A county roads and waterways authority mows embankments, ditch sides and verges that are too steep for a ride-on machine and tiring, even dangerous, on foot. It wants a radio-controlled crawler lawn mower: a small tracked rotary mower that one operator drives from level ground, within sight. Machines are bought by open tender, so price counts heavily. District depots must be able to service them with ordinary hand tools.

The mower works in wet grass, dust and light rain, among hidden stones and stumps. It travels on a van or light trailer, passes through field gates and works under guard rails. There is no mains power on site. Losing the radio signal, or pressing a stop button on the machine, must stop travel and cut the power to the cutter.

The maker is a farm-implement fabricator. At this volume it can't pay for press tools or plastic moulds, and it has few skilled fitters for hand adjustment.

| Need | Target or limit |
|---|---|
| Cutting width | 550 mm |
| Cutting height, set by radio | from 35 mm or lower to 130 mm or higher |
| Slope, up, down and across | 45 degrees |
| Speed on the level | at least 3.5 km/h |
| Overall width | at most 1,050 mm |
| Height, handset removed | at most 600 mm |
| Mass | at most 160 kg |
| Blade tip speed | at most 96 m/s |
| Work away from mains | 4 h a day, energy stops of at most 10 min |
| Volume | 500 a year |
| Tender price | about €5,000, so a factory cost near €2,500 |

# The design

## What a 45 degree bank asks

I aim at 130 kg, but my weight list comes to about 145 kg: chassis 39, tracks 14, wheels and sprockets 23.5, gearmotors 12, deck and cutter 23, engine 13, alternator 4, electrics 10, lift 6.5. I size for 145. Straight up the bank the weight pulls 145 x 9.81 x sin 45 = 1,006 N. Rolling losses of a tenth add 100 N, so the tracks must give about 1,110 N.

The machine must also not rear. I estimate the mass centre 62 mm behind the middle axle and 241 mm high with the deck raised. The rear axle is 317 mm back, so it rears at atan(255/241) = 46.6 degrees. Every kilogram has to sit low.

## Petrol for the blades, electricity for the tracks

Batteries alone lose. At a mean 2 kW, four hours take 8 kWh, or some 53 kg of cells. Less the engine, alternator and small batteries they replace, that makes about 174 kg, over the limit. Two packs changed at midday would save mass, but 8 kWh at €200 is €1,600 of a €2,500 machine.

So a 5 kW vertical-shaft petrol engine turns the cutter directly. At 3,000 rpm the tips run at 0.275 m x 314 rad/s = 86 m/s; at 3,600 rpm they would reach 104 m/s. A belt drives a 1,500 W alternator, which feeds one brushless gearmotor a track. Radio steering then needs only two motor controllers.

## The engine rides on the deck

An engine on the top plate, with a belt down to the deck, would stand 408 + 251 = 659 mm high. It would also lift the mass centre by about 15 mm and bring rearing down to 45 degrees. Bolted to the deck, it sinks between the side plates and the machine stands about 500 mm high. The price is that the lift carries 41 kg, and every lead and control cable to the engine needs a free loop for the deck's travel.

## Tracks beside the deck, motors above it

The 574 mm deck lies between side plates 628 mm apart. With 120 mm tracks the width over the axle bolts is 915 mm. Tracks 220 mm wide would press less on wet ground, but with their inner edges 323 mm out they would make it 1,086 mm, over the limit.

A sprocket at idler height would put its motor, which reaches inboard, in the deck's way. I raise the sprocket to 279 mm, which gives a triangular track. The motor then clears the raised deck by 7.6 mm, and steel toes stop the deck after 2 mm.

Each gearmotor gives 64 N m, so the pair pulls 2 x 64 / 0.1085 m = 1,180 N against 1,110 N. The rolling loss is a guess, so that 6% margin must be proved on a bank. At 100 rpm it travels at 4.1 km/h. At the 95 N m peak, the key presses on the sprocket with 9.5 kN over 2.5 x 30 mm, or 127 MPa.

There is no suspension, which saves cost and keeps the machine from leaning on a bank. Each wheel turns on two sealed 6203 bearings. If one wheel carries the whole machine, its outer bearing takes 1,422 x 25 / 30 = 1,190 N. On a bank, a third of the side force at the rim adds 335 x 80 / 30 = 890 N. A 6203 bears about 4.7 kN at rest. The end axles slide in slots against jack screws, which tension the track.

## A frame from flat sheet

The cost aim and the ban on press tools settle the chassis: mostly 4 mm S235, laser-cut, folded and welded. Each side plate has its rail folded on, and each outer wheel beam its shelf. Spigots locate the pivot bosses and a welding fixture holds the other pieces, so little is left to fitters.

Across a bank the lower track may take the whole 1,006 N sideways at the ground, or 148 N m at shelf height, 147 mm up. The two 6 x 20 mm stiffeners in each side plate would see 185 MPa if they worked alone; the plate shares it. Tubes box in the front of the rails.

Wheels and sprockets are ductile iron, cast with 2 degrees of draft and then turned. Castings need only patterns, which 500 machines a year can pay for. Pins, collars and spacers are turned from free-cutting bar; turned pieces that get welded are S235.

## Keeping the deck level through 122 mm

A single actuator in the middle would meet the engine. I use two, above the rails. Each turns a front bell crank, and tie rods turn the rear ones, so the deck stays level. A 75 mm stroke swings the 152 mm arms by 48 degrees, from 14 above the horizontal to 34 below: 152 x (sin 14 + sin 34.3) = 122 mm. The cut runs from 28 to 150 mm.

Deck and clippings weigh 45 kg. Raised, each actuator needs 441 x 147 / (2 x 86) = 377 N of its 2,200. The reserve is for jams. If one actuator stalls against the other, 2,500 N x 92 mm = 230 N m passes through the 30 x 3 mm cross tube, at 73 MPa in torsion. Self-locking screws hold the height without power.

## Blades that give way

Stones rule out a rigid blade. Two blades swing on bushes 150 mm from the shaft. Each pulls 0.215 kg x 0.203 m x 314² = 4.3 kN. A spigot in the 8 mm bar takes that, and the bolt only clamps. The blades are hardened 42CrMo4. Hanging steel flaps in front and a rubber skirt behind are there to catch what is thrown; a thrown-object test must show that they do.

## Current, leads and stopping

Each controller draws at most 27 A, so the pair stays within the regulator's 55 A. At that limit the motors slow on a steep climb. The alternator then gives 54 x 27.4 = 1.5 kW, which leaves less than 2.3 kW of the 3.8 that the engine gives at 3,000 rpm for the grass: the operator must slow down. The two 12 Ah batteries would last only minutes alone.

Signal loss drops a relay that earths the ignition, and the receiver's fail-safe stops the tracks. The stop button earths the ignition by its own contact and cuts the supply to tracks, lift and starter. Leads leave the rear box through slit grommets, fitted after the lugs have passed.

## Building and mending it

Weld chassis, deck and lift shaft; ream the pivots in line; coat. Pin in the levers, then fit gearmotors and sprockets. Wheels are built aside and lifted into their forks from below. The deck, complete with engine and cutter, is raised into the chassis and pinned. Tie rods, actuators, tracks, electrics, lid and bumper follow.

The lid comes off with four hand knobs and lies aside on its lead. With the deck raised, the flap rod draws out sideways above the track. Spanners, hexagon keys and pliers undo blades, belt and wheels; whether depots can change the pressed-in bearings without a press is to be tried.

## Verdicts

- Cutting width: met, 550 mm.
- Cutting height: met, 28 to 150 mm.
- Slope: missed. Nose up with the deck raised, I rate it at 40 degrees, since it rears at 46.6. The rear axles must go about 55 mm further back, as atan(310/241) = 52 degrees gives 45 the margin that 40 has now; this takes a longer track, and the mass centre must be worked out again. Barely more than two sprocket teeth then hold the track, so whether it jumps at peak torque is to be tested. Across the bank, or with the deck down, 45 holds against tipping by calculation. Grip is to be tested, as a straight climb needs a friction coefficient of about 1; so is the engine's oil supply at that tilt. Crawler tracks reach only about 0.7 on wet clay, even with steel grousers, so these need steel spikes, which will scar paving; that spikes reach 1 there isn't shown, and the grip test must include it. Common mower engines are seldom approved beyond 30 degrees, so a dearer one, approved for 45 every way, must be bought.
- Speed: met, 4.1 km/h on the level.
- Width: met, 915 mm. Height: met, about 500 mm.
- Mass: an estimated 145 kg, under the limit but over my own aim of 130. Longer tracks, spikes and another engine will change it, so it must be worked out again; above 1,180 / 1,110 x 145 = 154 kg the gearmotors' rated pull no longer climbs 45 degrees.
- Tip speed: 86 m/s at 3,000 rpm, but an unloaded engine runs faster. Met only if the governor holds it below 3,330 rpm, where the tips reach 96 m/s; each engine must be checked.
- Four hours a day: not shown. The engine must cool before refuelling, so that stop is to be timed against the 10 minutes; running time on a tank is to be tested.
- Stopping: met for engine power. For travel it is open: on a 45 degree bank each gearmotor's spring brake must hold 1,006 x 0.1085 / 2 = 55 N m at the sprocket, and its maker must be asked for its torque. The cutter has no brake or clutch and coasts, so people must keep away until it stands. The engine must come with a spring-applied flywheel brake, held off by a magnet whose current signal loss and the stop button both cut; its stopping time is to be tested. Engine makers must be asked whether one engine has both this brake and the approval for 45 degrees.
- Volume: the processes suit 500 a year; labour hours aren't worked out yet.
- Price: not costed, which must be done before tendering. Folded sheet, fixed axles, bought tracks and actuators without position feedback serve it; the dearer engine with its brake, the spikes and the longer tracks add to it.

Other points: nothing senses obstacles or tilt. The operator can watch for obstacles, but can't judge a slope to a few degrees from afar, so a tilt alarm must be added. The electrics box has a left and a right side, since one pattern for both would leave the slots for the throttle's screws open on the right; rain is to be tested. Large sheet pieces keep their laser-cut edges, where paint is thinnest, so these must be rounded before coating. The lift's driver chips would overheat at the actuators' full current without a pause; they rely on 9.4 s strokes, current limiting and thermal shut-down. A test of repeated strokes must show whether the board needs larger drivers or a heat sink.

The model below still shows the machine without these changes. Axles, tracks, spikes, engine, brake and tilt alarm must be settled before it is released.

design.py (build123d, millimetres) builds the pieces and their assembly, and ends with product, the parts list, where each made piece names the folder of its shop programs. Its other words: bodies: what moves as one, the first standing still; joins: how the copies of a body hold; joints: a tree, each at 0 in the pose drawn; stops: copies that meet at the end of a range; loops: pins that close a linkage; couples: gears, screws, belts and cables; rolls: how it runs on the floor; cables: drawn only; order: each copy with the way it comes from, and how far; show: about six seconds of the product at work; along: threaded on before the wire is fixed; yearly: how many are made in a year; spec: the ratings, loads, sizes and flows of such a product; drives: what moves each axis; tools: tool points with their payload. Part 1 of 4:

FILE: design.py
"""Radio-controlled tracked rotary mower, 550 mm cut, with the deck fully raised.

x runs rearward from the middle axle, y to the machine's right, z up from the ground.
"""
from functools import cache
from math import acos, asin, atan2, cos, degrees, dist, hypot, pi, radians, sin, sqrt, tan

from build123d import *


LEFT, RIGHT = -1, 1
SIDES = (LEFT, RIGHT)
ENDS = (-1, 1)  # front, rear
CLEAR = {4: 4.5, 6: 6.6, 8: 9, 10: 11}  # clearance holes
THIN_NUT = {6: 3, 10: 5}
HEX = {4: (7, 2.8, 3.2, 5), 6: (10, 4, 5.2, 7), 8: (13, 5.3, 6.8, 9.2), 10: (16, 6.4, 8.4, 11.4), 12: (18, 7.5, 10.8, 14.4)}  # flats, head, nut, lock nut
clinch_d, clinch_hole = 11, 8.75  # M6 clinch nut
WASHER = {6: (6.4, 12, 1.6), 8: (8.4, 16, 1.6), 10: (10.5, 20, 2), 12: (13, 24, 2.5)}  # bore, outside, thickness
PITCH = {3: 0.5, 4: 0.7, 6: 1, 8: 1.25, 10: 1.5, 12: 1.75}

# Chassis
plate = 4  # side plates, beams and brackets; the inside bend radius is one thickness throughout
sheet = 2  # box, lid, top plate and guards
frame_y = 318  # outer face of a side plate
inner_y = frame_y - plate
frame_front, frame_rear = -410, 356
rail_top, rail_w = 348, 44
nose_low = 266
notch_x, notch_top, notch_low, toe_top = -159, 244, 171, 156
beam_y, beam_top, beam_half, beam_r = 432, 147, 322, 35
shelf_w = beam_y - frame_y
wheel_slot_w, end_slot_x, mid_slot_l = 38, 205, 128
gusset_x, gusset_h, gusset_w, gusset_land = 118, 45, 100, 6
cross_w = 38
tube_x, tube_z, tube_w, tube_h, tube_wall = 334, 270, 40, 40, 2  # rear cross tube
stiffener_t, stiffener_w, stiffener_low, stiffener_xs = 6, 20, 122, (-146, 316)  # inside the side plates; they keep the track frames from splaying
rail_tube_w, rail_tube_h, rail_tube_l = 30, 40, stiffener_xs[0] - frame_front - plate  # boxes in each rail from cross member to stiffener
deck_stop_gap, deck_stop_y = 2, 250  # the rear stiffeners' toes stop the deck before it can reach the motors
bumper_x, bumper_z, bumper_w, bumper_h, bumper_wall = -434, 295, 25, 50, 2
bumper_half, bumper_wing, bumper_sweep, bumper_r = 306, 90, 30, 75
bumper_bolt_ys = (-255, -205, 205, 255)
bumper_spacer_d, bumper_spacer_hole = 20, 20.5  # the spacers pass through the rear wall, so the bolts can't crush the tube
bumper_spacer_l = frame_front - bumper_x + bumper_w / 2 - bumper_wall

# Wheels and tensioners
idler_x, idler_z, idler_d = 317, 102, 160
roller_z, roller_d = 90, 136
rim_w, rim_t, web_t = 32, 10, 6  # the rim bridges the track's tooth holes
wheel_hub_d, wheel_hub_in, wheel_hub_out = 56, -35, 17
bearing_bore, bearing_d, bearing_w, bearing_ring = 17, 40, 12, 24.4  # 6203-2RS
seat_d, lip_d = 39.98, 34  # N7
circlip_t, circlip_groove_d, circlip_groove_w = 1.75, 42.5, 1.85  # DIN 472, 40
track_y, track_w = 383, 120
wheel_room = shelf_w - plate
bearing_gap, fork_play = 18, 0.4  # the play lets a wheel into its fork, and the axle bolts take it up
spacer_l, spacer_d = (wheel_room - fork_play - 2 * bearing_w - bearing_gap) / 2, 24
spacer_flange_d, spacer_flange_t = 32, 4  # bridges the tensioning slot
bearing_in = frame_y + fork_play / 2 + spacer_l - track_y  # inner bearing's face, from the wheel's middle
bearing_out = bearing_in + 2 * bearing_w + bearing_gap
axle_d, axle_shoulder_d, axle_tap, axle_drill = 16.98, 22, 24, 30
slot_x, slot_l, slot_w = 298, 100, 17.5
collar_d, collar_t = 32, 17
collar_spigot_d, collar_spigot_l, collar_recess_d, collar_recess = 16.9, 10, 18, 11
axle_l = wheel_room + 2 * (plate - collar_spigot_l - 1)
lug_x, lug_t, lug_w, lug_h = 241, 10, 20, 21
jack_l, jack_off = 100, 12  # a ring spanner passes between the lock nut and the plate

# Track, 120 wide, and its sprocket
links, belt_t, tread_h, cord = 32, 16, 10, 11.5
guide_h, guide_base, guide_tip = 25, (24, 22, 28), (9, 10, 24)  # length, width, offset from the middle
tread = [(-14, 13), (6, 13), (16, 27), (16, 45), (11, 59), (-12, 59), (-5, 43), (-5, 29)]
edge_seam = (7, 1, 0.8)  # the mould's parting line: height above the inner face, width, depth
tooth_hole = (32, 17)
sprocket_x, sprocket_z, sprocket_turn = 185, 279, 2
teeth, tip_r, root_r, tooth_root, tooth_tip, tooth_w = 11, 111, 97, 25, 15, 14
sprocket_rim_w, sprocket_rim_r, sprocket_web = 22, 85, 13
window_in, window_out, spoke_w = 36, 70, 35
sprocket_hub_d, sprocket_hub_l = 56, 40
shaft_d, key_w, key_l, key_to = 20, 6, 36, 12.8  # DIN 6885 key 6 x 6
end_washer_size, shaft_thread = (35, 13, 5), 24  # DIN 6340, M12
draft = 2

# Gearmotor
gearbox_t, gearbox_nose = 28, 40
gearbox_half = [(-48, 38, 10), (-24, 60, 10), (22, 57, 10), (50, 35, 10), (78, 30, 8)]  # the upper corners of its outline
mount_screws = [(-39, 34), (-39, -34), (-16, 52), (21, -48)]
case_screws = [(-26, 48), (-26, -48), (-16, -52), (21, 48), (42, 33), (42, -33)]
motor_offset, motor_tilt, motor_d, motor_l, gland_d, gland_l = 28, 20, 80, 156, 20, 26

# Deck lift
pivot_x, pivot_z, pivot_pitch = -326, 293, 290
lever_lean, lever_r, tie_r = 20, 92, 63
arm_l, arm_rise, stroke = 152, 14, 75
lever_t, lever_y, lever_hub_r, lever_end_r = 10, 258, 20, 14  # lever_y is the inner face
torque_at, torque_d, torque_wall = 50, 30, 3  # bears one actuator stalled against the other
pin_d, pin_hole, pin_head_d, pin_head_t, pin_tail = 11.9, 12, 20, 3, 3
clip_groove_d, clip_groove_w, clip_t, clip_d = 9, 1.15, 1.1, 18.5  # DIN 6799, 9
play = 0.5
side_gap, end_float = 1.5, 1  # between frame, levers and deck, and behind the clips; they take up the widths of the three weldments
boss_d, boss_spigot_d, boss_l = 22, 16, inner_y - lever_y - lever_t - side_gap
stay_w, stay_foot = 70, 18
hanger_t, hanger_tab, hanger_feet = 6, 30, ((-40, 80), (-40, 50))  # from the pin, front and rear; each foot reaches over a rib
hanger_slot, hanger_slot_w = (-2, 21), 12.2  # the rear pins slide, so the tie rods can level the deck and its rear can ride up
hanger_y = lever_y - side_gap - hanger_t
trunnion_float, trunnion_tail = 0.7, 2  # the float takes up the lever's plate and paint, and the short tail clears the rail
pivot_grip, hanger_grip, trunnion_grip = frame_y - lever_y + end_float, hanger_t + side_gap + lever_t + end_float, lever_t + trunnion_float
trunnion_d, trunnion_l, trunnion_flats = 18, 16, 14
tie_d, tie_y, tie_nose, tie_tail = 6, lever_y - trunnion_l / 2, 18, 57
tie_threads = (36, 112)
tie_spring_l, tie_spring_free, tie_spring_d, tie_spring_wire, tie_spring_coils = 30, 35, 10, 1.3, 11
actuator_y, actuator_x = 292, -112
actuator_lug_w, actuator_mount_w, eye_screw_hole, rod_d = 30, 27, 8.2, 20
eye_d, sleeve_d, sleeve_bore = 12.2, 12, 8.5  # both eyes turn on sleeves that their screws clamp
lug_sleeve_l, eye_sleeve_l = actuator_mount_w + 2 * play - fork_play, rod_d + 2 * play  # the screw draws the welded lugs in on their sleeve
eye_spacer_d, eye_spacer_l = 16, actuator_y - rod_d / 2 - play - lever_y - lever_t
eye_foot_d, eye_foot_l = 2 * lever_end_r, 7  # stays seated with its actuator stalled


def polar(r, angle, centre=(0, 0)):
    return centre[0] + r * cos(radians(angle)), centre[1] + r * sin(radians(angle))


lever_top, lever_tie, arm_end = polar(lever_r, 90 + lever_lean), polar(tie_r, 90 + lever_lean), polar(arm_l, arm_rise)
pivot_xs = (pivot_x, pivot_x + pivot_pitch)
eye_x, eye_z = pivot_x + lever_top[0], pivot_z + lever_top[1]
tie_xs, tie_z = [x + lever_tie[0] for x in pivot_xs], pivot_z + lever_tie[1]
hanger_xs, hanger_z = [x + arm_end[0] for x in pivot_xs], pivot_z + arm_end[1]
actuator_l = actuator_x - eye_x
lug_r, lug_angle = hypot(actuator_x - pivot_x, eye_z - pivot_z), degrees(atan2(eye_z - pivot_z, actuator_x - pivot_x))
lift_swing = 90 + lever_lean - lug_angle - degrees(acos((lever_r ** 2 + lug_r ** 2 - (actuator_l - stroke) ** 2) / (2 * lever_r * lug_r)))

# Deck; its origin is on the crankshaft's axis, in the top face
deck_z, deck_t, deck_half, deck_h = 241, 3, 287, 108
deck_front, deck_rear, deck_rake, lip_l, lip_slope = -352, 333, 17, 20, 45
rear_flange, rubber_t, rubber_h, strip_w = 32, 4, 94, 20
skirt_bolt_ys, skirt_bolt_z = (-240, -120, 0, 120, 240), -22
rib, rib_wall, front_rib_x, rear_rib_x, engine_rib_y = 30, 2, -130, 133, 115  # a frame round the engine's bolts keeps the deck's modes above 50 Hz
front_rib_l, rear_rib_l, engine_rib_l = 2 * (deck_half - 2 * deck_t) - 1, 2 * hanger_y, rear_rib_x - front_rib_x
flap_x, flap_z, flap_rod_d, flap_rod_half = -342, -17, 8, 294
flaps, flap_pitch, flap_h, flap_curl_r, flap_curl, flap_lean = 6, 95, 86, 4.4, 280, 4
flap_hole, flap_lug_r, flap_lug_tail = flap_rod_d + 0.4, 9, 15  # a lug carries the rod between each two flaps
r_clip_y, r_clip_wire, r_clip_hole, r_clip_lean = deck_half + 1, 1.6, 2.5, 15  # the clips float in their holes, which takes up the deck's width
engine_pilot_d, engine_bolts = 60, [polar(101.5, a) for a in (60, 180, 300)]
alternator_x, alternator_ear, ear_t, alternator_hole, coach_slot_w = 226, 72, 8, 70, 8.6
alternator_slack, alternator_take_up = 12, 21  # DIN 7753: 1.5 and 3 % of the belt's length
deck_clip_at = (195, 119)  # keeps the engine's leads between alternator and motor
guard_front, guard_rear, guard_half, guard_h, guard_flange, guard_hole = -62, 292, 58, 37, 22, 82
guard_flange_end = 196  # short of the alternator's bolts
guard_studs = [(x, s * 70) for x in (-35, 75, 180) for s in SIDES]

# Cutter
cut_d, cut_height = 550, 150
crank_d, crank_shoulder, crank_end, crank_key_w, crank_key_to = 25, -11, -68, 8, 15.8  # DIN 6885 key 8 x 7
pulley_d, pulley_w, small_pulley_d = 94, 20, 64
groove_top, groove_depth, groove_angle = 10, 11, 36  # SPZ
belt_top, belt_h = 9.6, 8
belt_z = crank_shoulder - pulley_w / 2
hub_neck_d, hub_flange_d, hub_flange_t, hub_l, hub_pilot_d, hub_pilot_l = 44, 76, 10, 54, 38, 5.5
lock_washer_size = (13.5, 8.7, 2.5)
bar_t, bar_w, bar_end_r, bar_bolt_r, blade_pivot = 8, 80, 24, 29, 150
bar_bolts = [polar(bar_bolt_r, a) for a in (45, 135, 225, 315)]
bar_z = crank_shoulder - hub_l - bar_t  # underside
blade_t, blade_w, blade_bend_r, blade_flat, blade_slope = 4, 50, 10, 36, 30
blade_l = cut_d / 2 - blade_pivot
blade_z = bar_z - 0.3 - blade_t  # underside at the pivot
blade_drop = deck_z + blade_z - cut_height
edge_from, edge_angle = 72, 25
bush_d, bush_bore, bush_l, bush_flange_d, bush_flange_t, blade_hole = 19.8, 10.5, 4.6, 36, 5, 20
bush_seat, bush_spigot_d, bush_spigot_l = 15, 14.95, 7  # the spigot takes the blade's pull, and the bolt only clamps
blade_washer_size = (28, 10.5, 4)  # DIN 6340, M10

# Rear box, lid and top plate
top_z, box_low, box_rear, box_lean_x = 408, 232, 476, 341
slope_x, slope = 391, 28
box_side_t, box_flange, box_back_h, lid_low = 3, 35, 58, 244
floor_z = box_low + sheet
box_y = inner_y + box_side_t
side_hole_xs, side_hole_z, side_slot_l = (393, 457), 344, 9
drain_x, drain_y, drain_d = 458, 165, 6
vent_ys, vent_z, vent_d = (-100, 100), 392, 8  # let the batteries' gas out, in the lee of the top plate
seal_t, seal_gap, seal_side_w, seal_end_w = 3, 2, 10, 16  # sponge tape under the lid: free, squeezed, widths
knob_y, knob_x, knob_z = 268, 362, 266
top_front, top_rear, top_flange, top_flange_end = 122, 347, 12, 276
bay_half, bay_x, bay_r = 168, 182, 30
post_x, post_y, post_w = 132, 293, 25
panel_at = 22  # down the slope, to the middle of the controls
stop_y, main_y, start_y, meter_y, button_d, meter_cut = 236, 286, 170, 100, 22, (26, 45)  # start key and voltmeter
barrel_l, switch_l = 14, 34
motor_way, loom_way, grommet_z, grommet_hole = 283, 185, 324, 22
motor_lanes = [(u, v, 5) for u in (-3, 3) for v in (-3, 3)]  # the leads in each grommet: across, up, diameter
left_lanes = {"left lift": (-4, 2, 4.5), "right lift": (4, 2, 4.5), "aerial": (0, -4, 2.8)}
right_lanes = {"starter": (3.5, -3.5, 6), "earth": (-3.5, -3.5, 6), "charge": (3.5, 3.5, 6), "return": (-3.5, 3.5, 6), "solenoid": (8, 0, 2.5), "ignition": (-8, 0, 2.5)}
aerial_at, aerial_d, aerial_h, aerial_bush = (292, -50), 28, 12, 10  # outside the steel box
lead_x, lead_hole, lead_bore = -131, 12, 6  # actuator leads come up through the rails
cable_slot = (338, 327, 22, 8)  # throttle cable: x, z, length, width

# Electrics
bay_mid = 415
battery = (98, 151, 95)
battery_y, terminal_x, terminal_y = 75.6, 37, 62
strap_w, strap_t, strap_foot, strap_stud_y = 40, 3, 26, 170
pad_t, pad_gap, pad_l, pad_z = 12, 8, 280, 264
controller_y, controller_size, controller_studs = motor_way, (76, 56, 52), 45
contactor_at, fuse_at, socket_at, small_studs = (379, -218), (407, 218), (462, 218), 27
fuse_box, fuse_pitch, fuse_span, fuse_ways = (90, 44, 22), 18, 30, ("main", "controls", "starter", "charge", "minus")  # MIDI fuses: M5 studs 30 apart
socket_size, plug_size, plug_y = (18, 40, 18), (16, 18, 24), 10
board_at, board_size, board_t, board_holes, board_hole_d, standoff_l = (433, -218), (70, 68), 1.6, (60, 60), 3.2, 12
board_plugs = {"supply": (-18, 27), "coil": (-5, 27), "left lift": (7, 27), "right lift": (19, 27), "receiver": (14, -29)}
regulator_size, regulator_bolts, cable_clip_at = (80, 90, 32), [(209, 66), (239, 66)], (251, 4)
clip_foot, clip_off, clip_rise, clip_bore = 2, 19, 9, 14
cable_tie_y, cable_tie_w, cable_tie_t, bundle_rs = 125, 4.8, 1.2, (4, 9)

# Hand controls
throttle_x, throttle_z, throttle_swing = 437, 347, 60
choke_x, choke_y, choke_z = 296, 267, 372
choke_bolt_dx, choke_bolt_dy = 16, 16
bracket_t, bracket_l, bracket_w, bracket_h, sheath_tab = 3, 56, 76, 21, -40
bracket_out, bracket_stud_x = choke_bolt_dy + 16, 14
crank_t, crank_w, crank_tail, crank_arm = 3, 10, 24, 36
choke_hub_d, choke_hub_bore, choke_hub_l, choke_rod_d, choke_bend_r = 18, 6.2, 33, 8, 16
choke_half = degrees(atan2(choke_bolt_dx, choke_bolt_dy) - asin((crank_w + clinch_d) / 2 / hypot(choke_bolt_dx, choke_bolt_dy)))
choke_knee, choke_elbow, choke_tip = (26, 57, 0), (58, 67, 18), (159, 67, 3)  # from the hub, at the rod's height
grip_d, grip_bore, grip_l, sheath_z = 18, 7.7, 52, 13
sheath_socket_d, sheath_socket_l, wire_bore = 4.2, 8, 2  # the sheath butts in a socket at each end
adjuster_thread, adjuster_head, adjuster_in = 25, 10, 8
throttle_sheath_d, choke_sheath_d = 4.5, 4
sheath_clip_w, sheath_clip_foot, sheath_clip_off, sheath_clip_rise, sheath_stud_d = 10, 1.5, 11, 4, 4
sheath_studs = [(251, -203, 105), (195, -12, 285), (166, -189, 185)]  # flush in the top plate, one for the throttle and two for the choke: x, y, the sheath's heading
choke_stay_at, choke_stay_w, choke_stay_h, choke_stay_heading, choke_climb = (-41, -147), 25, 88, 165, 40  # on the deck, under the carburettor's stop
handset_at = (282, -160)

# Engine, from its mounting face on the crankshaft's axis
case_top, shroud_top, recoil_top, tank_top = 147, 212, 251, 193
shroud_r, recoil_r, recoil_top_r = 136, 96, 72
shroud_rows = [(case_top, -215, 0), (164, -215, 0), (180, -214, 0), (193, -206, 1), (201, -192, 3), (206, -175, 7), (209, -158, 12), (211, -140, 18)]  # z, nose, inset
cleaner_y, cleaner_w, cleaner_rear = -114, 102, -65
cleaner_rows = [(186, -212, 0), (194, -210, 1), (201, -202, 3), (207, -186, 7), (211, -162, 14)]  # z, nose, inset
cleaner_seam = 153
tank_front, tank_rear, tank_low, filler_at, oil_at = 47, 138, 100, (100, -90), (48, 152)
pull_angle, pull_r, oil_lean, throttle_y, throttle_line = 52, 118, 20, -150, 163
recoil_feet, skirt_screws, skirt_screw_z = (60, 180, 300), (79, 119), 122
choke_arm_x, choke_stop = -135, (-94, -146, 121.5)  # the floor of the sheath's socket on the carburettor


# Sketches and places that several pieces share

def outline(plane, corners):
    """A closed outline; a corner's third number rounds it."""
    with BuildSketch(plane) as s:
        Polygon(*[c[:2] for c in corners], align=None)
        for c in corners:
            if len(c) > 2:
                fillet(s.vertices().sort_by_distance((c[0], c[1], 0))[0], c[2])
    return s.sketch


def folded(plane, line, t, r=None):
    """The section of a bent sheet: line is one face, and the metal lies to its left."""
    r = r or t
    ways = [(Vector(b) - Vector(a)).normalized() for a, b in zip(line, line[1:])]
    near, far = [], []
    for p, a, b in zip(line, ways[:1] + ways, ways + ways[-1:]):
        q = Vector(p) + Vector(-a.Y - b.Y, a.X + b.X) * (t / (1 + a.dot(b)))
        turn = a.cross(b).Z
        radii = [(), ()] if abs(turn) < 1e-9 else [(r + t,), (r,)] if turn > 0 else [(r,), (r + t,)]
        near.append((*p, *radii[0]))
        far.append((q.X, q.Y, *radii[1]))
    return outline(plane, near + far[::-1])


def wrapped(plane, circles, grow=0):
    """What a taut band encloses round circles (u, v, radius), given anticlockwise."""
    with BuildSketch(plane) as s:
        with BuildLine():
            for (u, v, r), start, end, leave in band(circles):
                ThreePointArc(*[polar(r + grow, a, (u, v)) for a in (start, (start + end) / 2, end)])
                Line(polar(r + grow, end, (u, v)), polar(leave[2] + grow, end, leave))
        make_face()
    return s.sketch


def band(circles):
    """For each circle: itself, the angles at which the band meets and leaves it, and the next circle."""
    after = circles[1:] + circles[:1]
    leaves = [degrees(atan2(b[1] - a[1], b[0] - a[0]) - acos((a[2] - b[2]) / dist(a[:2], b[:2]))) for a, b in zip(circles, after)]
    return [(a, start, start + (end - start) % 360, b) for a, start, end, b in zip(circles, leaves[-1:] + leaves, leaves, after)]


def across(side, x, y, z, turn=0):
    """On that side, y from the middle, with the piece's z pointing outward; turn lifts its x toward the top."""
    return Pos(x, side * y, z) * Rot(-90 * side, 0, 0) * Rot(0, 0, -side * turn)


def inward(side, x, y, z, turn=0):
    return across(-side, x, -y, z, turn)


def along_x(way, x, y, z):
    return Pos(x, y, z) * Rot(0, 90 * way, 0)


def under(x, y, z):
    return Pos(x, y, z) * Rot(180, 0, 0)


BASE = (Align.CENTER, Align.CENTER, Align.MIN)
HANG = (Align.CENTER, Align.CENTER, Align.MAX)
CUT = Mode.SUBTRACT


def block(x0, x1, y0, y1, z0, z1, mode=Mode.ADD):
    with Locations(((x0 + x1) / 2, (y0 + y1) / 2, (z0 + z1) / 2)):
        Box(abs(x1 - x0), abs(y1 - y0), abs(z1 - z0), mode=mode)


def peg(d, start, end, mode=Mode.ADD):
    """A cylinder from one point to another."""
    way = Vector(end) - Vector(start)
    with Locations(Plane(start, z_dir=way)):
        Cylinder(d / 2, way.length, align=BASE, mode=mode)


def ring(d, bore, length):
    with BuildPart() as p:
        with BuildSketch():
            Circle(d / 2)
            Circle(bore / 2, mode=CUT)
        extrude(amount=length)
    return p.part


def cross_recess():
    """Of a small screw whose head ends in z = 0."""
    with BuildPart() as p:
        for turn in (0, 90):
            Box(4, 1, 2.4, rotation=(0, 0, turn))
    return p.part


def turned(profile):
    """A piece of revolution about z, from its (radius, z) corners."""
    with BuildPart() as p:
        revolve(outline(Plane.XZ, profile), Axis.Z)
    return p.part


def bent_rod(d, corners, r):
    with BuildPart() as p:
        with BuildLine() as path:
            FilletPolyline(*corners, radius=r)
        with BuildSketch(Plane(corners[0], z_dir=Vector(corners[1]) - Vector(corners[0]))):
            Circle(d / 2)
        sweep(path=path.wire())
    return p.part


# Chassis

gearmotor_holes = [(sprocket_x + u, sprocket_z + v) for u, v in mount_screws]
motor_x, motor_z = polar(motor_offset, motor_tilt, (sprocket_x, sprocket_z))


def axle_holes():
    with BuildSketch(Plane.XZ) as s:
        with Locations(*[(e * slot_x, idler_z) for e in ENDS]):
            SlotOverall(slot_l, slot_w)
        with Locations((0, roller_z)):
            Circle(slot_w / 2)
    return s.sketch


def make_side_plate(side):
    """The outer face lies in y = 0; the rail is folded inward."""
    low = idler_z - beam_r
    with BuildPart() as p:
        extrude(folded(Plane.YZ, [(rail_w, rail_top), (0, rail_top), (0, low)], plate), -frame_front, both=True)
        extrude(outline(Plane.XZ, [(frame_front, rail_top), (frame_front, nose_low, 4), (notch_x, notch_top, 25), (notch_x, notch_low, 38),
                                   (-frame_rear, toe_top, beam_r), (-frame_rear, low, beam_r), (frame_rear, low, beam_r), (frame_rear, rail_top)]),
                rail_w, both=True, mode=Mode.INTERSECT)
        extrude(axle_holes(), plate, both=True, mode=CUT)
        with BuildSketch(Plane.XZ):
            with Locations(*[(x, pivot_z) for x in pivot_xs]):
                Circle(boss_spigot_d / 2 + 0.15)
            with Locations(*gearmotor_holes):
                Circle(CLEAR[6] / 2)
            with Locations((motor_x, motor_z)):
                Circle(motor_d / 2 + 0.3)
            if side == LEFT:
                with Locations(cable_slot[:2]):
                    SlotOverall(*cable_slot[2:])
        extrude(amount=-plate, mode=CUT)
        with Locations((lead_x, frame_y - actuator_y, rail_top)):
            Hole(lead_hole / 2, plate)
        if side == RIGHT:
            mirror(about=Plane.XZ, mode=Mode.REPLACE)
    return p.part


def make_wheel_beam():
    """Outer beam and shelf in one; the wheels rise through the shelf."""
    with BuildPart() as p:
        extrude(folded(Plane.YZ, [(shelf_w, beam_top), (0, beam_top), (0, idler_z - beam_r)], plate), beam_half, both=True)
        with BuildSketch(Plane.XZ):
            with Locations((0, idler_z)):
                SlotCenterToCenter(2 * beam_half, 2 * beam_r)
        extrude(amount=-plate)
        extrude(axle_holes(), plate, both=True, mode=CUT)
        with BuildSketch(Plane.XY.offset(beam_top)):
            with Locations((0, beam_y - track_y)):
                SlotOverall(mid_slot_l, wheel_slot_w)
            with Locations(*[(e * beam_half, beam_y - track_y) for e in ENDS]):
                SlotOverall(2 * (beam_half - end_slot_x), wheel_slot_w)
        extrude(amount=-plate, mode=CUT)
    return p.part


def make_gusset():
    with BuildPart() as p:
        extrude(outline(Plane.XY, [(0, 0), (gusset_w, 0), (gusset_w, gusset_land), (gusset_land, gusset_h), (0, gusset_h)]), plate)
    return p.part


def make_tension_lug():
    """Stands on z = 0; tapped M10 along x."""
    with BuildPart() as p:
        Box(lug_t, lug_w, lug_h, align=BASE)
        peg(10, (-lug_t, 0, jack_off), (lug_t, 0, jack_off), CUT)
    return p.part


def make_front_cross_member():
    """An angle between the rails; its front face lies in x = 0."""
    with BuildPart() as p:
        extrude(folded(Plane.XZ, [(cross_w, rail_top), (0, rail_top), (0, nose_low)], plate), frame_y - rail_w - play, both=True)
        block(0, plate, -inner_y, inner_y, nose_low, rail_top - 2 * plate - 1)
        for y in bumper_bolt_ys:
            peg(CLEAR[8], (0, y, bumper_z), (plate, y, bumper_z), CUT)
    return p.part


def box_tube(w, h, wall, length):
    with BuildPart() as p:
        with BuildSketch():
            RectangleRounded(w, h, 2 * wall)
            RectangleRounded(w - 2 * wall, h - 2 * wall, wall, mode=CUT)
        extrude(amount=length / 2, both=True)
    return p.part


def make_rear_cross_member():
    return box_tube(tube_w, tube_h, tube_wall, 2 * inner_y)


def make_rail_tube():
    return box_tube(rail_tube_h, rail_tube_w, tube_wall, rail_tube_l)


def stiffener(head):
    """Stands on the side plate along x = 0; y is the height above the ground."""
    with BuildPart() as p:
        extrude(outline(Plane.XY, [(0, stiffener_low), (stiffener_t, stiffener_low), (stiffener_w, beam_top), *head]), stiffener_t)
    return p.part


def make_front_stiffener():
    """Its head caps the rail tube; the corner that clears the rail's bend vents it."""
    top, corner = rail_top - plate, plate + 1
    low = top - rail_tube_h
    return stiffener([(stiffener_w, low - 2 * stiffener_w), (rail_tube_w, low), (rail_tube_w, top), (corner, top), (0, top - corner)])


def make_rear_stiffener():
    """Its toe lies under the rear cross member, and is the deck's upper stop."""
    low, top, reach = deck_z + deck_stop_gap, tube_z - tube_h / 2, inner_y - deck_stop_y
    return stiffener([(stiffener_w, low, 4), (reach, low), (reach, top), (0, top)])


def make_pivot_boss():
    """Its spigot locates it in the side plate; the bore is reamed in line after welding."""
    r, s, b = boss_d / 2, boss_spigot_d / 2, pin_hole / 2
    return turned([(b + 0.5, -plate), (s - 0.5, -plate), (s, 0.5 - plate), (s, 0), (r, 0), (r, boss_l - 0.5), (r - 0.5, boss_l), (b + 0.5, boss_l), (b, boss_l - 0.5), (b, 0.5 - plate)])


def make_boss_stay():
    """Hangs the inner end of a pivot boss from the rail; the origin is on the pivot."""
    top = rail_top - plate - pivot_z
    with BuildPart() as p:
        extrude(outline(Plane.XY, [(-stay_foot, -stay_foot, 12), (stay_foot, -stay_foot, 12), (stay_w / 2, top), (-stay_w / 2, top)]), plate)
        Cylinder(boss_d / 2 + 0.2, plate, align=BASE, mode=CUT)
    return p.part


def make_actuator_lug():
    """The origin is in the pin hole."""
    r = actuator_lug_w / 2
    with BuildPart() as p:
        with BuildSketch():
            Circle(r)
            Rectangle(2 * r, eye_z - rail_top, align=(Align.CENTER, Align.MAX))
            Circle(sleeve_bore / 2, mode=CUT)
        extrude(amount=plate)
    return p.part


bumper_tip = polar(bumper_wing, 90 - bumper_sweep, (0, bumper_half))
bumper_path = [(bumper_tip[0], -bumper_tip[1], 0), (0, -bumper_half, 0), (0, bumper_half, 0), (*bumper_tip, 0)]


def make_bumper():
    with BuildPart() as p:
        with BuildLine() as path:
            FilletPolyline(*bumper_path, radius=bumper_r)
        with BuildSketch(Plane(bumper_path[0], x_dir=(0, 0, 1), z_dir=Vector(bumper_path[1]) - Vector(bumper_path[0]))):
            RectangleRounded(bumper_h, bumper_w, 2 * bumper_wall)
            RectangleRounded(bumper_h - 2 * bumper_wall, bumper_w - 2 * bumper_wall, bumper_wall, mode=CUT)
        sweep(path=path.wire())
        for y in bumper_bolt_ys:
            peg(CLEAR[8], (-bumper_w, y, 0), (0, y, 0), CUT)
            peg(bumper_spacer_hole, (0, y, 0), (bumper_w, y, 0), CUT)
    return p.part


def make_bumper_cap():
    with BuildPart() as p:
        with BuildSketch():
            RectangleRounded(bumper_h, bumper_w, 2 * bumper_wall)
        extrude(amount=sheet)
    return p.part


def make_bumper_spacer():
    return ring(bumper_spacer_d, CLEAR[8], bumper_spacer_l)


# Running gear

def wheel_profile(d):
    r, hub, web = d / 2, wheel_hub_d / 2, web_t / 2
    seat, groove, lip = seat_d / 2, circlip_groove_d / 2, lip_d / 2
    lean = tan(radians(draft))
    half = lambda s, end: [(hub, end), (hub + (abs(end) - web) * lean, s * web, 4), (r - rim_t - (rim_w / 2 - web) * lean, s * web, 4),
                           (r - rim_t, s * rim_w / 2), (r - 1.5, s * rim_w / 2), (r, s * (rim_w / 2 - 1.5))]
    bore = [(seat + 1, wheel_hub_out), (seat, wheel_hub_out - 1), (seat, bearing_out + circlip_groove_w), (groove, bearing_out + circlip_groove_w),
            (groove, bearing_out), (seat, bearing_out), (seat, bearing_in), (lip, bearing_in), (lip, wheel_hub_in)]
    return half(-1, wheel_hub_in) + half(1, wheel_hub_out)[::-1] + bore


def make_idler():
    return turned(wheel_profile(idler_d))


def make_middle_wheel():
    return turned(wheel_profile(roller_d))


def make_axle():
    """Tapped M10 at both ends; its shoulder lies between the bearings."""
    r, half = axle_d / 2, axle_l / 2
    end = [(0, half - axle_drill - 2.55), (4.25, half - axle_drill), (4.25, half - axle_tap), (5, half - axle_tap), (5, half), (r - 1, half), (r, half - 1),
           (r, bearing_gap / 2), (axle_shoulder_d / 2, bearing_gap / 2)]
    return turned(end + [(u, -v) for u, v in end[::-1]])


def collar(bore):
    """Lies on the plate at z = 0, with its spigot through the slot in the axle spacer; the jack screw bears on its rim."""
    r, s, low = collar_d / 2, collar_spigot_d / 2, -collar_spigot_l
    return turned([(CLEAR[10] / 2, low), (s - 1, low), (s, low + 1), (s, 0), (r, 0), (r, collar_t - 0.5), (r - 0.5, collar_t), *bore])


def make_axle_collar():
    return collar([(CLEAR[10] / 2, collar_t)])


def make_inner_collar():
    """Its screw is sunk, to keep clear of the deck."""
    c, seat = collar_recess_d / 2, collar_t - collar_recess
    return collar([(c, collar_t), (c, seat), (CLEAR[10] / 2, seat)])


def make_axle_spacer():
    """Rides on the axle's end; its flange, at z = 0, is chamfered to lead into the fork."""
    b, r, f = bearing_bore / 2, spacer_d / 2, spacer_flange_d / 2
    return turned([(b + 0.5, 0), (f - 1, 0), (f, 1), (f, spacer_flange_t), (r, spacer_flange_t), (r, spacer_l), (b + 0.5, spacer_l), (b, spacer_l - 0.5), (b, 0.5)])


def sprocket_windows(grow=0):
    with BuildSketch() as s:
        Circle(window_out + grow)
        Circle(window_in - grow, mode=CUT)
        for turn in (0, 90):
            Rectangle(2 * root_r, spoke_w - 2 * grow, rotation=turn, mode=CUT)
        fillet(s.vertices(), 4 + grow)
    return s.sketch


def sprocket_casting(stock=0):
    """Parted in z = 0; stock lies on the hub's faces."""
    lean, hub, web, rim, end = tan(radians(draft)), sprocket_hub_d / 2, sprocket_web / 2, sprocket_rim_w / 2, sprocket_hub_l / 2 + stock
    with BuildPart() as p:
        revolve(outline(Plane.XZ, [(0, 0), (root_r, 0), (root_r - rim * lean, rim, 2), (sprocket_rim_r, rim, 2), (sprocket_rim_r - 1, web, 2),
                                   (hub, web, 4), (hub - (end - web) * lean, end), (0, end)]), Axis.Z)
        with BuildSketch():
            with PolarLocations(0, teeth, start_angle=180):
                add(outline(Plane.XY, [(root_r - 5, -tooth_root / 2 - 1), (tip_r, -tooth_tip / 2, 3), (tip_r, tooth_tip / 2, 3), (root_r - 5, tooth_root / 2 + 1)]))
        extrude(amount=tooth_w / 2, taper=draft)
        for low, high in zip(*[sprocket_windows(g).faces().sort_by(lambda f: atan2(f.center().Y, f.center().X)) for g in (0, rim * lean)]):
            loft([low, high.moved(Pos(0, 0, rim))], ruled=True, mode=CUT)
        mirror(about=Plane.XY)
    return p.part


def make_sprocket():
    end = sprocket_hub_l / 2
    with BuildPart() as p:
        add(sprocket_casting())
        revolve(outline(Plane.XZ, [(0, -end), (shaft_d / 2 + 0.5, -end), (shaft_d / 2, 0.5 - end), (shaft_d / 2, end - 0.5), (shaft_d / 2 + 0.5, end), (0, end)]), Axis.Z, mode=CUT)
        block(0, key_to, -key_w / 2, key_w / 2, -end, end, CUT)
    return p.part


track_wheels = [(-idler_x, idler_z, idler_d / 2), (idler_x, idler_z, idler_d / 2), (sprocket_x, sprocket_z, root_r)]  # the runs are straight


def track_stations():
    """A place on the track's inner face at every half pitch, from the tooth at the sprocket's top; its z points out of the loop."""
    runs = []
    for (u, v, r), start, end, (u2, v2, r2) in band(track_wheels):
        a, b = polar(r, end, (u, v)), polar(r2, end, (u2, v2))
        runs.append((radians(end - start) * (r + cord), lambda f, c=(u, v), r=r, s=start, e=end: (*polar(r, s + f * (e - s), c), s + f * (e - s))))
        runs.append((dist(a, b), lambda f, a=a, b=b, e=end: (a[0] + f * (b[0] - a[0]), a[1] + f * (b[1] - a[1]), e)))
    loop = sum(length for length, _ in runs)
    top_tooth = 180 - sprocket_turn - 3 * 360 / teeth
    first = sum(length for length, _ in runs[:4]) + radians((top_tooth - band(track_wheels)[2][1]) % 360) * (root_r + cord)
    places = []
    for k in range(2 * links):
        s = (first + k * loop / (2 * links)) % loop
        for length, at in runs:
            if s <= length:
                x, z, angle = at(s / length)
                places.append(Pos(x, 0, z) * Rot(0, 90 - angle, 0))
                break
            s -= length
    return places


def make_track():
    """Endless rubber track as it lies on its wheels: tooth holes, two rows of guide lugs, staggered tread."""
    stations = track_stations()
    holes, lugs = stations[0::2], stations[1::2]
    with BuildPart() as guides:
        for s in SIDES:
            for z, (length, width, offset) in ((2, guide_base), (-guide_h, guide_tip)):
                with BuildSketch(Plane((0, s * offset, z))):
                    Rectangle(length, width)
            loft(ruled=True)
    with BuildPart() as block_of_tread:
        extrude(outline(Plane.XY.offset(belt_t - 2), tread), tread_h + 2, taper=18)
    with BuildPart() as p:
        extrude(wrapped(Plane.XZ, track_wheels, belt_t), track_w / 2, both=True)
        extrude(wrapped(Plane.XZ, track_wheels), track_w / 2, both=True, mode=CUT)
        for s in SIDES:
            edge = Plane.XZ.offset(s * track_w / 2)
            extrude(wrapped(edge, track_wheels, sum(edge_seam[:2])) - wrapped(edge, track_wheels, edge_seam[0]), edge_seam[2], both=True, mode=CUT)
        with Locations(*holes):
            Box(*tooth_hole, 3 * belt_t, mode=CUT)
        with Locations(*lugs):
            add(guides.part)
        with Locations(*holes, *[place * Rot(0, 0, 180) for place in lugs]):
            add(block_of_tread.part)
        block(-2 * idler_x, 2 * idler_x, -track_w, track_w, -tread_h, 0, CUT)
    return p.part


# Gearmotor; the origin is on the output axis, in the mounting face

shaft_shoulder = track_y - sprocket_hub_l / 2 - frame_y


def make_gearbox(side):
    """With a finned lug over the motor's flange."""
    heads = [(*xy, gearbox_t) for xy in case_screws]
    with BuildPart() as p:
        extrude(outline(Plane.XY, gearbox_half + [(u, -v, r) for u, v, r in gearbox_half[::-1]]), gearbox_t)
        chamfer(p.faces().sort_by(Axis.Z)[-1].edges(), 1.5)
        extrude(outline(Plane.XY, [(30, 47), (54, 47, 2), (80, 12, 2), (30, 12)]), gearbox_t + 1)
        with Locations(*[Pos(x, y, gearbox_t + 1) * Rot(0, 0, 37) for x, y in ((65, 32), (70, 25))]):
            Box(12, 3, 16, mode=CUT)
        with Locations((0, 0, gearbox_t)):
            Cone(32, 26, gearbox_nose - gearbox_t, align=BASE)
        with Locations(*heads):
            Cylinder(4.25, 4, align=BASE)
        with BuildSketch(*[Plane((x, y, z + 1.5)) for x, y, z in heads]):
            RegularPolygon(2.3, 6)
        extrude(amount=3, mode=CUT)
        with Locations(*mount_screws):
            Cylinder(CLEAR[6] / 2, gearbox_t, align=BASE, mode=CUT)
        peg(25.04, (0, 0, 4), (0, 0, gearbox_nose), CUT)
        if side == RIGHT:
            mirror(about=Plane.XZ, mode=Mode.REPLACE)
    return p.part


def make_drive_motor():
    """Brushless motor, with its brake and Hall sensors under the end cover."""
    r = motor_d / 2
    with BuildPart() as p:
        add(turned([(0, 0), (r, 0), (r, -105), (r - 1.5, -105), (r - 1.5, -108), (r, -108), (r, -motor_l, 6), (gland_d / 2, -motor_l),
                    (gland_d / 2, -motor_l - gland_d, 2), (0, -motor_l - gland_d)]))
        peg(gland_d - 4, (0, 0, -motor_l - gland_d / 2), (gland_l, 0, -motor_l - gland_d / 2))  # elbow gland
    return p.part


def make_gearmotor_shaft():
    end = shaft_shoulder + sprocket_hub_l
    with BuildPart() as p:
        revolve(outline(Plane.XZ, [(0, 4), (12.5, 4), (12.5, shaft_shoulder), (shaft_d / 2 - 0.01, shaft_shoulder), (shaft_d / 2 - 0.01, end - 1.5), (shaft_d / 2 - 0.5, end - 1),
                                   (6, end - 1), (6, end + shaft_thread - 1), (5, end + shaft_thread), (0, end + shaft_thread)]), Axis.Z)
        with Locations((key_to - key_w - 0.3, 0, track_y - frame_y)):
            add(make_key(key_w, key_w, key_l), mode=CUT)
    return p.part


def make_key(w, h, length):
    """Parallel key along z, standing on x = 0."""
    with BuildPart() as p:
        with BuildSketch(Plane.YZ):
            SlotOverall(length, w, rotation=90)
        extrude(amount=h)
    return p.part


# Deck lift

def bell_crank(top, holes, bosses=()):
    """Lies in XY with the pivot at the origin: an upright to top, and the arm."""
    with BuildPart() as p:
        for end in (top, arm_end):
            extrude(wrapped(Plane.XY, [(0, 0, lever_hub_r), (*end, lever_end_r)]), lever_t)
        fillet(min((e for e in p.edges().filter_by(Axis.Z) if e.center().Y > 0), key=lambda e: e.distance_to(polar(lever_hub_r, 60))), 8)
        for at, d in bosses:
            peg(d, (*at, 0), (*at, lever_t))
        for at, d in holes:
            peg(d, (*at, 0), (*at, lever_t), CUT)
    return p.part


lever_holes = [((0, 0), pin_hole), (lever_tie, pin_hole), (arm_end, pin_hole)]
torque_hole = polar(torque_at, arm_rise)


def make_front_lever():
    return bell_crank(lever_top, [*lever_holes, (lever_top, eye_screw_hole), (torque_hole, torque_d + 0.3)], [(torque_hole, torque_d + 2 * lever_t + 1)])


def make_rear_lever():
    return bell_crank(lever_tie, lever_holes)


def make_torque_tube():
    return ring(torque_d, torque_d - 2 * torque_wall, 2 * (lever_y + lever_t))


def pin_shank(grip, tail=pin_tail):
    """From under the head at z = 0 down to the tip, with the E-clip's groove."""
    r, g, end = pin_d / 2, clip_groove_d / 2, -grip - clip_groove_w - tail
    return [(r, 0), (r, -grip), (g, -grip), (g, -grip - clip_groove_w), (r, -grip - clip_groove_w), (r, end + 1), (r - 1, end), (0, end)]


def headed_pin(grip):
    r = pin_head_d / 2
    return turned([(0, pin_head_t), (r - 0.5, pin_head_t), (r, pin_head_t - 0.5), (r, 0), *pin_shank(grip)])


def make_pivot_pin():
    return headed_pin(pivot_grip)


def make_hanger_pin():
    return headed_pin(hanger_grip)


def make_trunnion():
    """Turns in a lever; the tie rod passes along x between two flats."""
    r = trunnion_d / 2
    with BuildPart() as p:
        revolve(outline(Plane.XZ, [(0, trunnion_l), (r - 0.5, trunnion_l), (r, trunnion_l - 0.5), (r, 0), *pin_shank(trunnion_grip, trunnion_tail)]), Axis.Z)
        for e in ENDS:
            block(e * trunnion_flats / 2, e * r, -r, r, 0, trunnion_l, CUT)
        peg(CLEAR[6], (-r, 0, trunnion_l / 2), (r, 0, trunnion_l / 2), CUT)
    return p.part


tie_l = tie_nose + pivot_pitch + tie_tail


def make_tie_rod():
    """Threaded M6 at both ends."""
    r = tie_d / 2
    return turned([(0, 0), (r - 0.5, 0), (r, 0.5), (r, tie_l - 0.5), (r - 0.5, tie_l), (0, tie_l)])


def make_tie_spring():
    return ring(tie_spring_d, tie_spring_d - 2 * tie_spring_wire, tie_spring_l)


def make_eye_spacer():
    """Stands on the lever; the actuator's rod turns on its thin end."""
    b, f, r, s, end = sleeve_bore / 2, eye_foot_d / 2, eye_spacer_d / 2, sleeve_d / 2, eye_spacer_l + eye_sleeve_l
    return turned([(b, 0), (f, 0), (f, eye_foot_l), (r, eye_foot_l), (r, eye_spacer_l), (s, eye_spacer_l), (s, end - 0.3), (s - 0.3, end), (b, end)])


def make_lug_sleeve():
    return ring(sleeve_d, sleeve_bore, lug_sleeve_l)


# Linear actuator; the origin is in the rear eye, the rod points to -x and the motor lies toward +y

actuator_gear, actuator_seam, actuator_tube, actuator_cap, actuator_boss = -32, -50, -57, -155, 16
wiper_seat_d, wiper_seat_l = 26, 6

def make_actuator_case():
    half = actuator_mount_w / 2
    with BuildPart() as p:
        block(actuator_gear, 25, -half, half, -half, half)
        chamfer(p.edges().filter_by(Axis.X), 2)
        for start, end, inset in ((actuator_tube, actuator_seam, 0), (actuator_seam, actuator_seam + 0.6, 0.6), (actuator_seam + 0.6, actuator_gear, 0)):
            with BuildSketch(Plane.YZ.offset(start)):
                with Locations((20, 0)):
                    RectangleRounded(78 - 2 * inset, 40 - 2 * inset, 10 - inset)
            extrude(amount=end - start)
        peg(11, (actuator_gear + 11, 0, -actuator_boss), (actuator_gear + 11, 0, actuator_boss))  # bosses, the lower one for the lead
        extrude(outline(Plane.YZ.offset(actuator_cap), [(-15, -9), (-9, -15), (15, -15), (15, 15), (-9, 15), (-15, 9)]), actuator_tube - actuator_cap)
        with BuildSketch(Plane.YZ.offset(actuator_tube)):
            with Locations((38, 0)):
                Circle(18)
        extrude(amount=-72)
        for x in (actuator_tube - 7, actuator_cap + 7):
            peg(7, (x, -15, 0), (x, -16.5, 0))
            add(across(LEFT, x, 16.5, 0) * cross_recess(), mode=CUT)
        with BuildSketch(Plane.XZ.offset(half)):
            with Locations((actuator_gear + 8, 0)):
                SlotOverall(16, 10)
        extrude(amount=-1, mode=CUT)
        peg(eye_d, (0, -half, 0), (0, half, 0), CUT)
        peg(rod_d + 0.1, (actuator_cap, 0, 0), (actuator_tube + 10, 0, 0), CUT)
        peg(wiper_seat_d, (actuator_cap, 0, 0), (actuator_cap + wiper_seat_l, 0, 0), CUT)
    return p.part


def make_actuator_wiper():
    with BuildPart() as p:
        with BuildSketch(Plane.YZ.offset(actuator_cap)):
            RectangleRounded(30, 30, 8)
        extrude(amount=-5)
        peg(wiper_seat_d, (actuator_cap, 0, 0), (actuator_cap + wiper_seat_l, 0, 0))
        peg(rod_d + 0.1, (actuator_cap - 5, 0, 0), (actuator_cap + wiper_seat_l, 0, 0), CUT)
    return p.part


def make_actuator_rod():
    with BuildPart() as p:
        peg(rod_d, (-actuator_l - rod_d / 2, 0, 0), (actuator_tube + 8 - stroke, 0, 0))
        chamfer(p.edges().sort_by(Axis.X)[0], 1.5)
        add(along_x(1, 14 - actuator_l, 0, 0) * ring(rod_d + 1, rod_d - 0.8, 0.6), mode=CUT)  # seam of the eye's plug
        with Locations((23 - actuator_l, 0, rod_d / 2 - 1.5)):  # the plug's screw, sunk to pass the wiper
            add(ring(8, 6.5, 2), mode=CUT)
            add(Pos(0, 0, 1.5) * cross_recess(), mode=CUT)
        peg(eye_d, (-actuator_l, -rod_d, 0), (-actuator_l, rod_d, 0), CUT)
    return p.part


# Deck

alternator_bolts = [(alternator_x, s * alternator_ear) for s in SIDES]
deck_inner = deck_half - deck_t
skirt_half, skirt_r = deck_inner - 2 * deck_t, 3


def make_deck():
    """One blank: the top, two skirts, a sloping lip in front and a flange behind."""
    lip = polar(lip_l, 180 + lip_slope, (deck_front - deck_t, 0))
    rear_end, slide = deck_rear - 2 * deck_t - 1, alternator_slack + alternator_take_up
    with BuildPart() as p:
        extrude(folded(Plane.YZ, [(deck_half, -deck_h), (deck_half, 0), (-deck_half, 0), (-deck_half, -deck_h)], deck_t), -deck_front, both=True)
        extrude(outline(Plane.XZ, [(deck_front, 0), (deck_front, 2 * flap_z), (deck_front + deck_rake, -deck_h, 10), (rear_end, -deck_h, 10), (rear_end, 0)]),
                deck_half, both=True, mode=Mode.INTERSECT)
        extrude(folded(Plane.XZ, [(deck_rear, -rear_flange), (deck_rear, 0), (deck_front - deck_t, 0), lip], deck_t), deck_inner - deck_t - 1, both=True)
        with BuildSketch():
            Circle(engine_pilot_d / 2 + 0.25)
            with Locations(*engine_bolts):
                Circle(CLEAR[8] / 2)
            with Locations(*guard_studs):
                Circle(3)
            with Locations(deck_clip_at):
                Circle(CLEAR[6] / 2)
            with Locations(*[(x, s * (hanger_y + hanger_t / 2)) for x in hanger_xs for s in SIDES]):
                Rectangle(hanger_tab + 0.2, hanger_t + 0.2)
            with Locations(((alternator_take_up - alternator_slack) / 2, 0)):
                with Locations((alternator_x, 0)):
                    SlotCenterToCenter(slide, alternator_hole)
                with Locations(*alternator_bolts):
                    RectangleRounded(slide + coach_slot_w, coach_slot_w, 0.5)
        extrude(amount=-deck_t, mode=CUT)
        peg(flap_hole, (flap_x, -deck_half, flap_z), (flap_x, deck_half, flap_z), CUT)
        for y in skirt_bolt_ys:
            peg(CLEAR[6], (deck_rear - deck_t, y, skirt_bolt_z), (deck_rear, y, skirt_bolt_z), CUT)
    return p.part


def make_deck_rib():
    """On the deck, between the rear hangers."""
    return box_tube(rib, rib, rib_wall, rear_rib_l)


def make_front_rib():
    return box_tube(rib, rib, rib_wall, front_rib_l)


def make_engine_rib():
    return box_tube(rib, rib, rib_wall, engine_rib_l)


def hanger(eyes, foot, hole):
    """The origin is in the pin hole; a tab locates the foot in the deck."""
    h = hanger_z - deck_z
    with BuildPart() as p:
        extrude(wrapped(Plane.XY, [*[(x, 0, lever_end_r) for x in eyes], *[(x, -h, 2) for x in foot]]), hanger_t)
        block(2 * foot[0], 2 * foot[1], -h - 2, -h, 0, hanger_t, CUT)
        block(-hanger_tab / 2, hanger_tab / 2, -h - deck_t, -h, 0, hanger_t)
        extrude(hole, hanger_t, mode=CUT)
    return p.part


def make_front_hanger():
    return hanger([0], hanger_feet[0], Circle(pin_hole / 2))


def make_rear_hanger():
    return hanger(hanger_slot[::-1], hanger_feet[1], wrapped(Plane.XY, [(x, 0, hanger_slot_w / 2) for x in hanger_slot]))


def make_flap_lug():
    """Hangs under the deck; the origin is on the rod."""
    r, top = flap_lug_r, -flap_z - deck_t
    with BuildPart() as p:
        extrude(outline(Plane.XY, [(-r, top), (-r, -r, 6), (r, -r, 6), (flap_lug_tail, top)]), plate)
        Cylinder(flap_hole / 2, plate, align=BASE, mode=CUT)
    return p.part


def make_flap():
    """Hangs by its curl on a rod along y."""
    r, out = flap_curl_r, flap_curl_r + sheet
    with BuildPart() as p:
        with BuildSketch(Plane.XZ):
            with BuildLine():
                ThreePointArc(*[polar(out, 180 - a) for a in (0, flap_curl / 2, flap_curl)])
                ThreePointArc(*[polar(r, 180 - a) for a in (0, flap_curl / 2, flap_curl)])
                Line(polar(r, 180 - flap_curl), polar(out, 180 - flap_curl))
                Polyline((-r, 0), (-r, -flap_h), (-out, -flap_h), (-out, 0))
            make_face()
        extrude(amount=(flap_pitch - plate) / 2 - play, both=True)
    return p.part


def make_flap_rod():
    r, half = flap_rod_d / 2, flap_rod_half
    with BuildPart() as p:
        revolve(outline(Plane.XZ, [(0, -half), (r - 0.5, -half), (r, 0.5 - half), (r, half - 0.5), (r - 0.5, half), (0, half)]), Axis.Z)
        for s in SIDES:
            peg(r_clip_hole, (-r, 0, s * r_clip_y), (r, 0, s * r_clip_y), CUT)
    return p.part


def make_r_clip():
    """The straight leg lies along x, through the rod."""
    return bent_rod(r_clip_wire, [(19, 0, 0), (-13, 0, 0), (-13, 8, 0), (-7, 8, 0), (-4, 4.76, 0), (5, 4.76, 0), (9, 2.4, 0), (16, 6, 0)], 2)


def make_rear_skirt(t=rubber_t, h=rubber_h):
    """The origin is on the row of bolts."""
    with BuildPart() as p:
        with BuildSketch():
            with Locations((h / 2 - strip_w / 2, 0)):
                RectangleRounded(h, 2 * skirt_half, skirt_r)
            with Locations(*[(0, y) for y in skirt_bolt_ys]):
                Circle(CLEAR[6] / 2, mode=CUT)
        extrude(amount=t)
    return p.part


def make_skirt_strip():
    return make_rear_skirt(sheet, strip_w)


def make_belt_guard():
    """A pan under the belt; its flanges lie against z = 0."""
    w, edge, gap = guard_half, guard_half + guard_flange, 2 * sheet + 1
    with BuildPart() as p:
        extrude(folded(Plane.YZ.offset(guard_front + gap), [(-edge, -sheet), (-w, -sheet), (-w, -guard_h), (w, -guard_h), (w, -sheet), (edge, -sheet)], sheet),
                guard_rear - guard_front - 2 * gap)
        extrude(folded(Plane.XZ, [(guard_front, -1), (guard_front, -guard_h), (guard_rear, -guard_h), (guard_rear, -1)], sheet), w - gap, both=True)
        for s in SIDES:
            block(guard_flange_end, guard_rear, s * (w - sheet), s * edge, -gap, 0, CUT)
        peg(guard_hole, (0, 0, -guard_h), (0, 0, 0), CUT)
        with Locations(*guard_studs):
            Hole(CLEAR[6] / 2, sheet)
    return p.part


# Cutter

def pulley_groove(d):
    """Corners of the V groove, from the lower flank up."""
    r, foot = d / 2, groove_top / 2 - groove_depth * tan(radians(groove_angle / 2))
    return [(r, belt_z - groove_top / 2), (r - groove_depth, belt_z - foot), (r - groove_depth, belt_z + foot), (r, belt_z + groove_top / 2)]


hub_foot = crank_shoulder - hub_l


def make_cutter_hub():
    """Pulley, neck and flange in one, keyed to the crankshaft."""
    b, r, f, n, q = crank_d / 2, pulley_d / 2, hub_flange_d / 2, hub_neck_d / 2, hub_pilot_d / 2
    top, low, end = crank_shoulder, crank_shoulder - pulley_w, hub_foot - hub_pilot_l
    with BuildPart() as p:
        revolve(outline(Plane.XZ, [(b, end), (q - 0.5, end), (q, end + 0.5), (q, hub_foot), (f, hub_foot), (f, hub_foot + hub_flange_t), (n, hub_foot + hub_flange_t),
                                   (n, low), (r, low), *pulley_groove(pulley_d), (r, top - 0.5), (r - 0.5, top), (b + 0.5, top), (b, top - 0.5)]), Axis.Z)
        block(0, crank_key_to, -crank_key_w / 2, crank_key_w / 2, end, top, CUT)
        with Locations(*[(*xy, hub_foot) for xy in bar_bolts]):
            Cylinder(4, hub_flange_t, align=BASE, mode=CUT)
    return p.part


def make_blade_bar():
    with BuildPart() as p:
        extrude(wrapped(Plane.XY, [(0, 0, bar_w / 2 + 2), (blade_pivot, 0, bar_end_r)]), bar_t)
        mirror(about=Plane.YZ)
        with BuildSketch():
            Circle(hub_pilot_d / 2 + 0.15)
            with Locations(*bar_bolts):
                Circle(CLEAR[8] / 2)
            with Locations(*[(e * blade_pivot, 0) for e in ENDS]):
                Circle(bush_seat / 2)
        extrude(amount=bar_t, mode=CUT)
    return p.part


def blade_blank():
    """Its tip is an arc about the pivot, so it stays inside the cutting circle as it swings."""
    knee = blade_flat + blade_drop / tan(radians(blade_slope))
    with BuildPart() as p:
        extrude(folded(Plane.XZ, [(0, 0), (blade_flat, 0), (knee, -blade_drop), (blade_l, -blade_drop)], blade_t, blade_bend_r), blade_w / 2, both=True)
        Cylinder(blade_l, 2 * (blade_drop + blade_t), mode=Mode.INTERSECT)
        Cylinder(blade_w / 2, blade_t, align=BASE)
        Cylinder(blade_hole / 2, blade_t, align=BASE, mode=CUT)
    return p.part


def make_blade():
    """Swings on its bush; the cutter turns clockwise from above, so the edge at -y leads."""
    w = blade_w / 2
    with BuildPart() as p:
        add(blade_blank())
        extrude(outline(Plane.YZ.offset(edge_from), [(-w, -blade_drop), polar(w, edge_angle, (-w, -blade_drop)), (-w, 0)]), blade_l, mode=CUT)
    return p.part


def make_blade_bush():
    """Its journal stands on z = 0, a little longer than the blade is thick; its spigot sits in the bar."""
    b, r, f, s, end = bush_bore / 2, bush_d / 2, bush_flange_d / 2, bush_spigot_d / 2, bush_l + bush_spigot_l
    return turned([(b, -bush_flange_t), (f - 1, -bush_flange_t), (f, 1 - bush_flange_t), (f, 0), (r, 0), (r, bush_l - 0.3), (r - 0.3, bush_l),
                   (s, bush_l), (s, end - 0.5), (s - 0.5, end), (b, end)])


def make_v_belt():
    pulleys = [(0, 0, pulley_d / 2), (alternator_x, 0, small_pulley_d / 2)]
    sink, foot = (groove_top - belt_top) / 2 / tan(radians(groove_angle / 2)), belt_top / 2 - belt_h * tan(radians(groove_angle / 2))
    with BuildPart() as p:
        with BuildSketch(Plane.YZ):
            Polygon((0, -belt_top / 2), (0, belt_top / 2), (-belt_h, foot), (-belt_h, -foot), align=None)
        section = p.pending_faces.pop()
        p.pending_face_planes.clear()
        for (u, v, r), start, end, leave in band(pulleys):
            at = lambda a: section.moved(Pos(*polar(r - sink, a, (u, v)), belt_z) * Rot(0, 0, a - 90))
            revolve(at(start), Axis((u, v, 0), (0, 0, 1)), end - start)
            way = Vector(polar(leave[2], end, leave)) - Vector(polar(r, end, (u, v)))
            extrude(at(end), way.length, dir=way.normalized())
    return p.part


def make_alternator():
    with BuildPart() as p:
        extrude(wrapped(Plane.XY, [(0, -alternator_ear, 11), (10, 0, 46), (0, alternator_ear, 11), (-10, 0, 46)]), ear_t)
        revolve(outline(Plane.XZ, [(0, 0), (52, 0), (52, 34), (54, 34), (54, 72), (57, 72), (57, 105, 10), (24, 105), (24, 113, 3), (0, 113)]), Axis.Z)
        with Locations((0, 0, 88)):
            with PolarLocations(56, 16):
                Box(10, 7, 20, mode=CUT)
        block(-44, -16, -25, -76, 40, 66)  # terminal box
        with Locations(*[(0, s * alternator_ear) for s in SIDES]):
            Cylinder(CLEAR[8] / 2, ear_t, align=BASE, mode=CUT)
        Cylinder(8.52, 100, align=BASE, mode=CUT)
    return p.part


def make_alternator_rotor():
    r = small_pulley_d / 2
    return turned([(0, belt_z - 11), (10, belt_z - 11), (10, belt_z - 8), (r, belt_z - 8), *pulley_groove(small_pulley_d), (r, belt_z + 8), (8.5, belt_z + 8), (8.5, 100), (0, 100)])


# Engine; a bought unit, whose piston, valves and bearings are left out

def make_crankcase():
    with BuildPart() as p:
        revolve(outline(Plane.XZ, [(0, -8), (engine_pilot_d / 2 - 1, -8), (engine_pilot_d / 2, -7), (engine_pilot_d / 2, 0), (112, 0), (112, 16), (90, 16), (94, 56), (100, 56),
                                   (100, 66), (90, 66), (90, 135), (110, 135), (110, case_top), (0, case_top)]), Axis.Z)
        with Locations((0, 0, 66)):
            with PolarLocations(94, 12):
                Box(12, 5, 69, align=BASE)
        block(-190, -60, -35, 45, 40, 125)  # cylinder and head
        with Locations(*[(x, 5, 83) for x in range(-184, -104, 9)]):
            Box(3, 112, 112)  # cooling fins
        block(-150, -60, -60, -35, 70, 100)  # inlet
        block(-62, 44, -132, -85, 135, case_top)  # bracket for the controls
        peg(56, (-16, 118, 40), (-16, 118, 115))  # starter
        with Locations(*engine_bolts):
            Cylinder(4, 16, align=BASE, mode=CUT)
        peg(30.04, (0, 0, -8), (0, 0, case_top), CUT)
    return p.part


crank_key_z, crank_key_l, crank_key_h = (crank_shoulder + crank_end) / 2, 40, 7


def make_crankshaft():
    """With its flywheel and fan; the lower end is tapped 3/8-24 UNF."""
    r = crank_d / 2 - 0.01
    with BuildPart() as p:
        revolve(outline(Plane.XZ, [(0, crank_end + 40), (4.76, crank_end + 40), (4.76, crank_end), (r - 1, crank_end), (r, crank_end + 1), (r, crank_shoulder), (15, crank_shoulder),
                                   (15, case_top), (85, case_top), (85, case_top + 30), (25, case_top + 30), (25, shroud_top + 20), (0, shroud_top + 20)]), Axis.Z)
        with Locations((0, 0, case_top + 30)):
            with PolarLocations(66, 16):
                Box(38, 3, 22, align=BASE)
        with Locations((crank_key_to - crank_key_h - 0.3, 0, crank_key_z)):
            add(make_key(crank_key_w, crank_key_h, crank_key_l), mode=CUT)
    return p.part
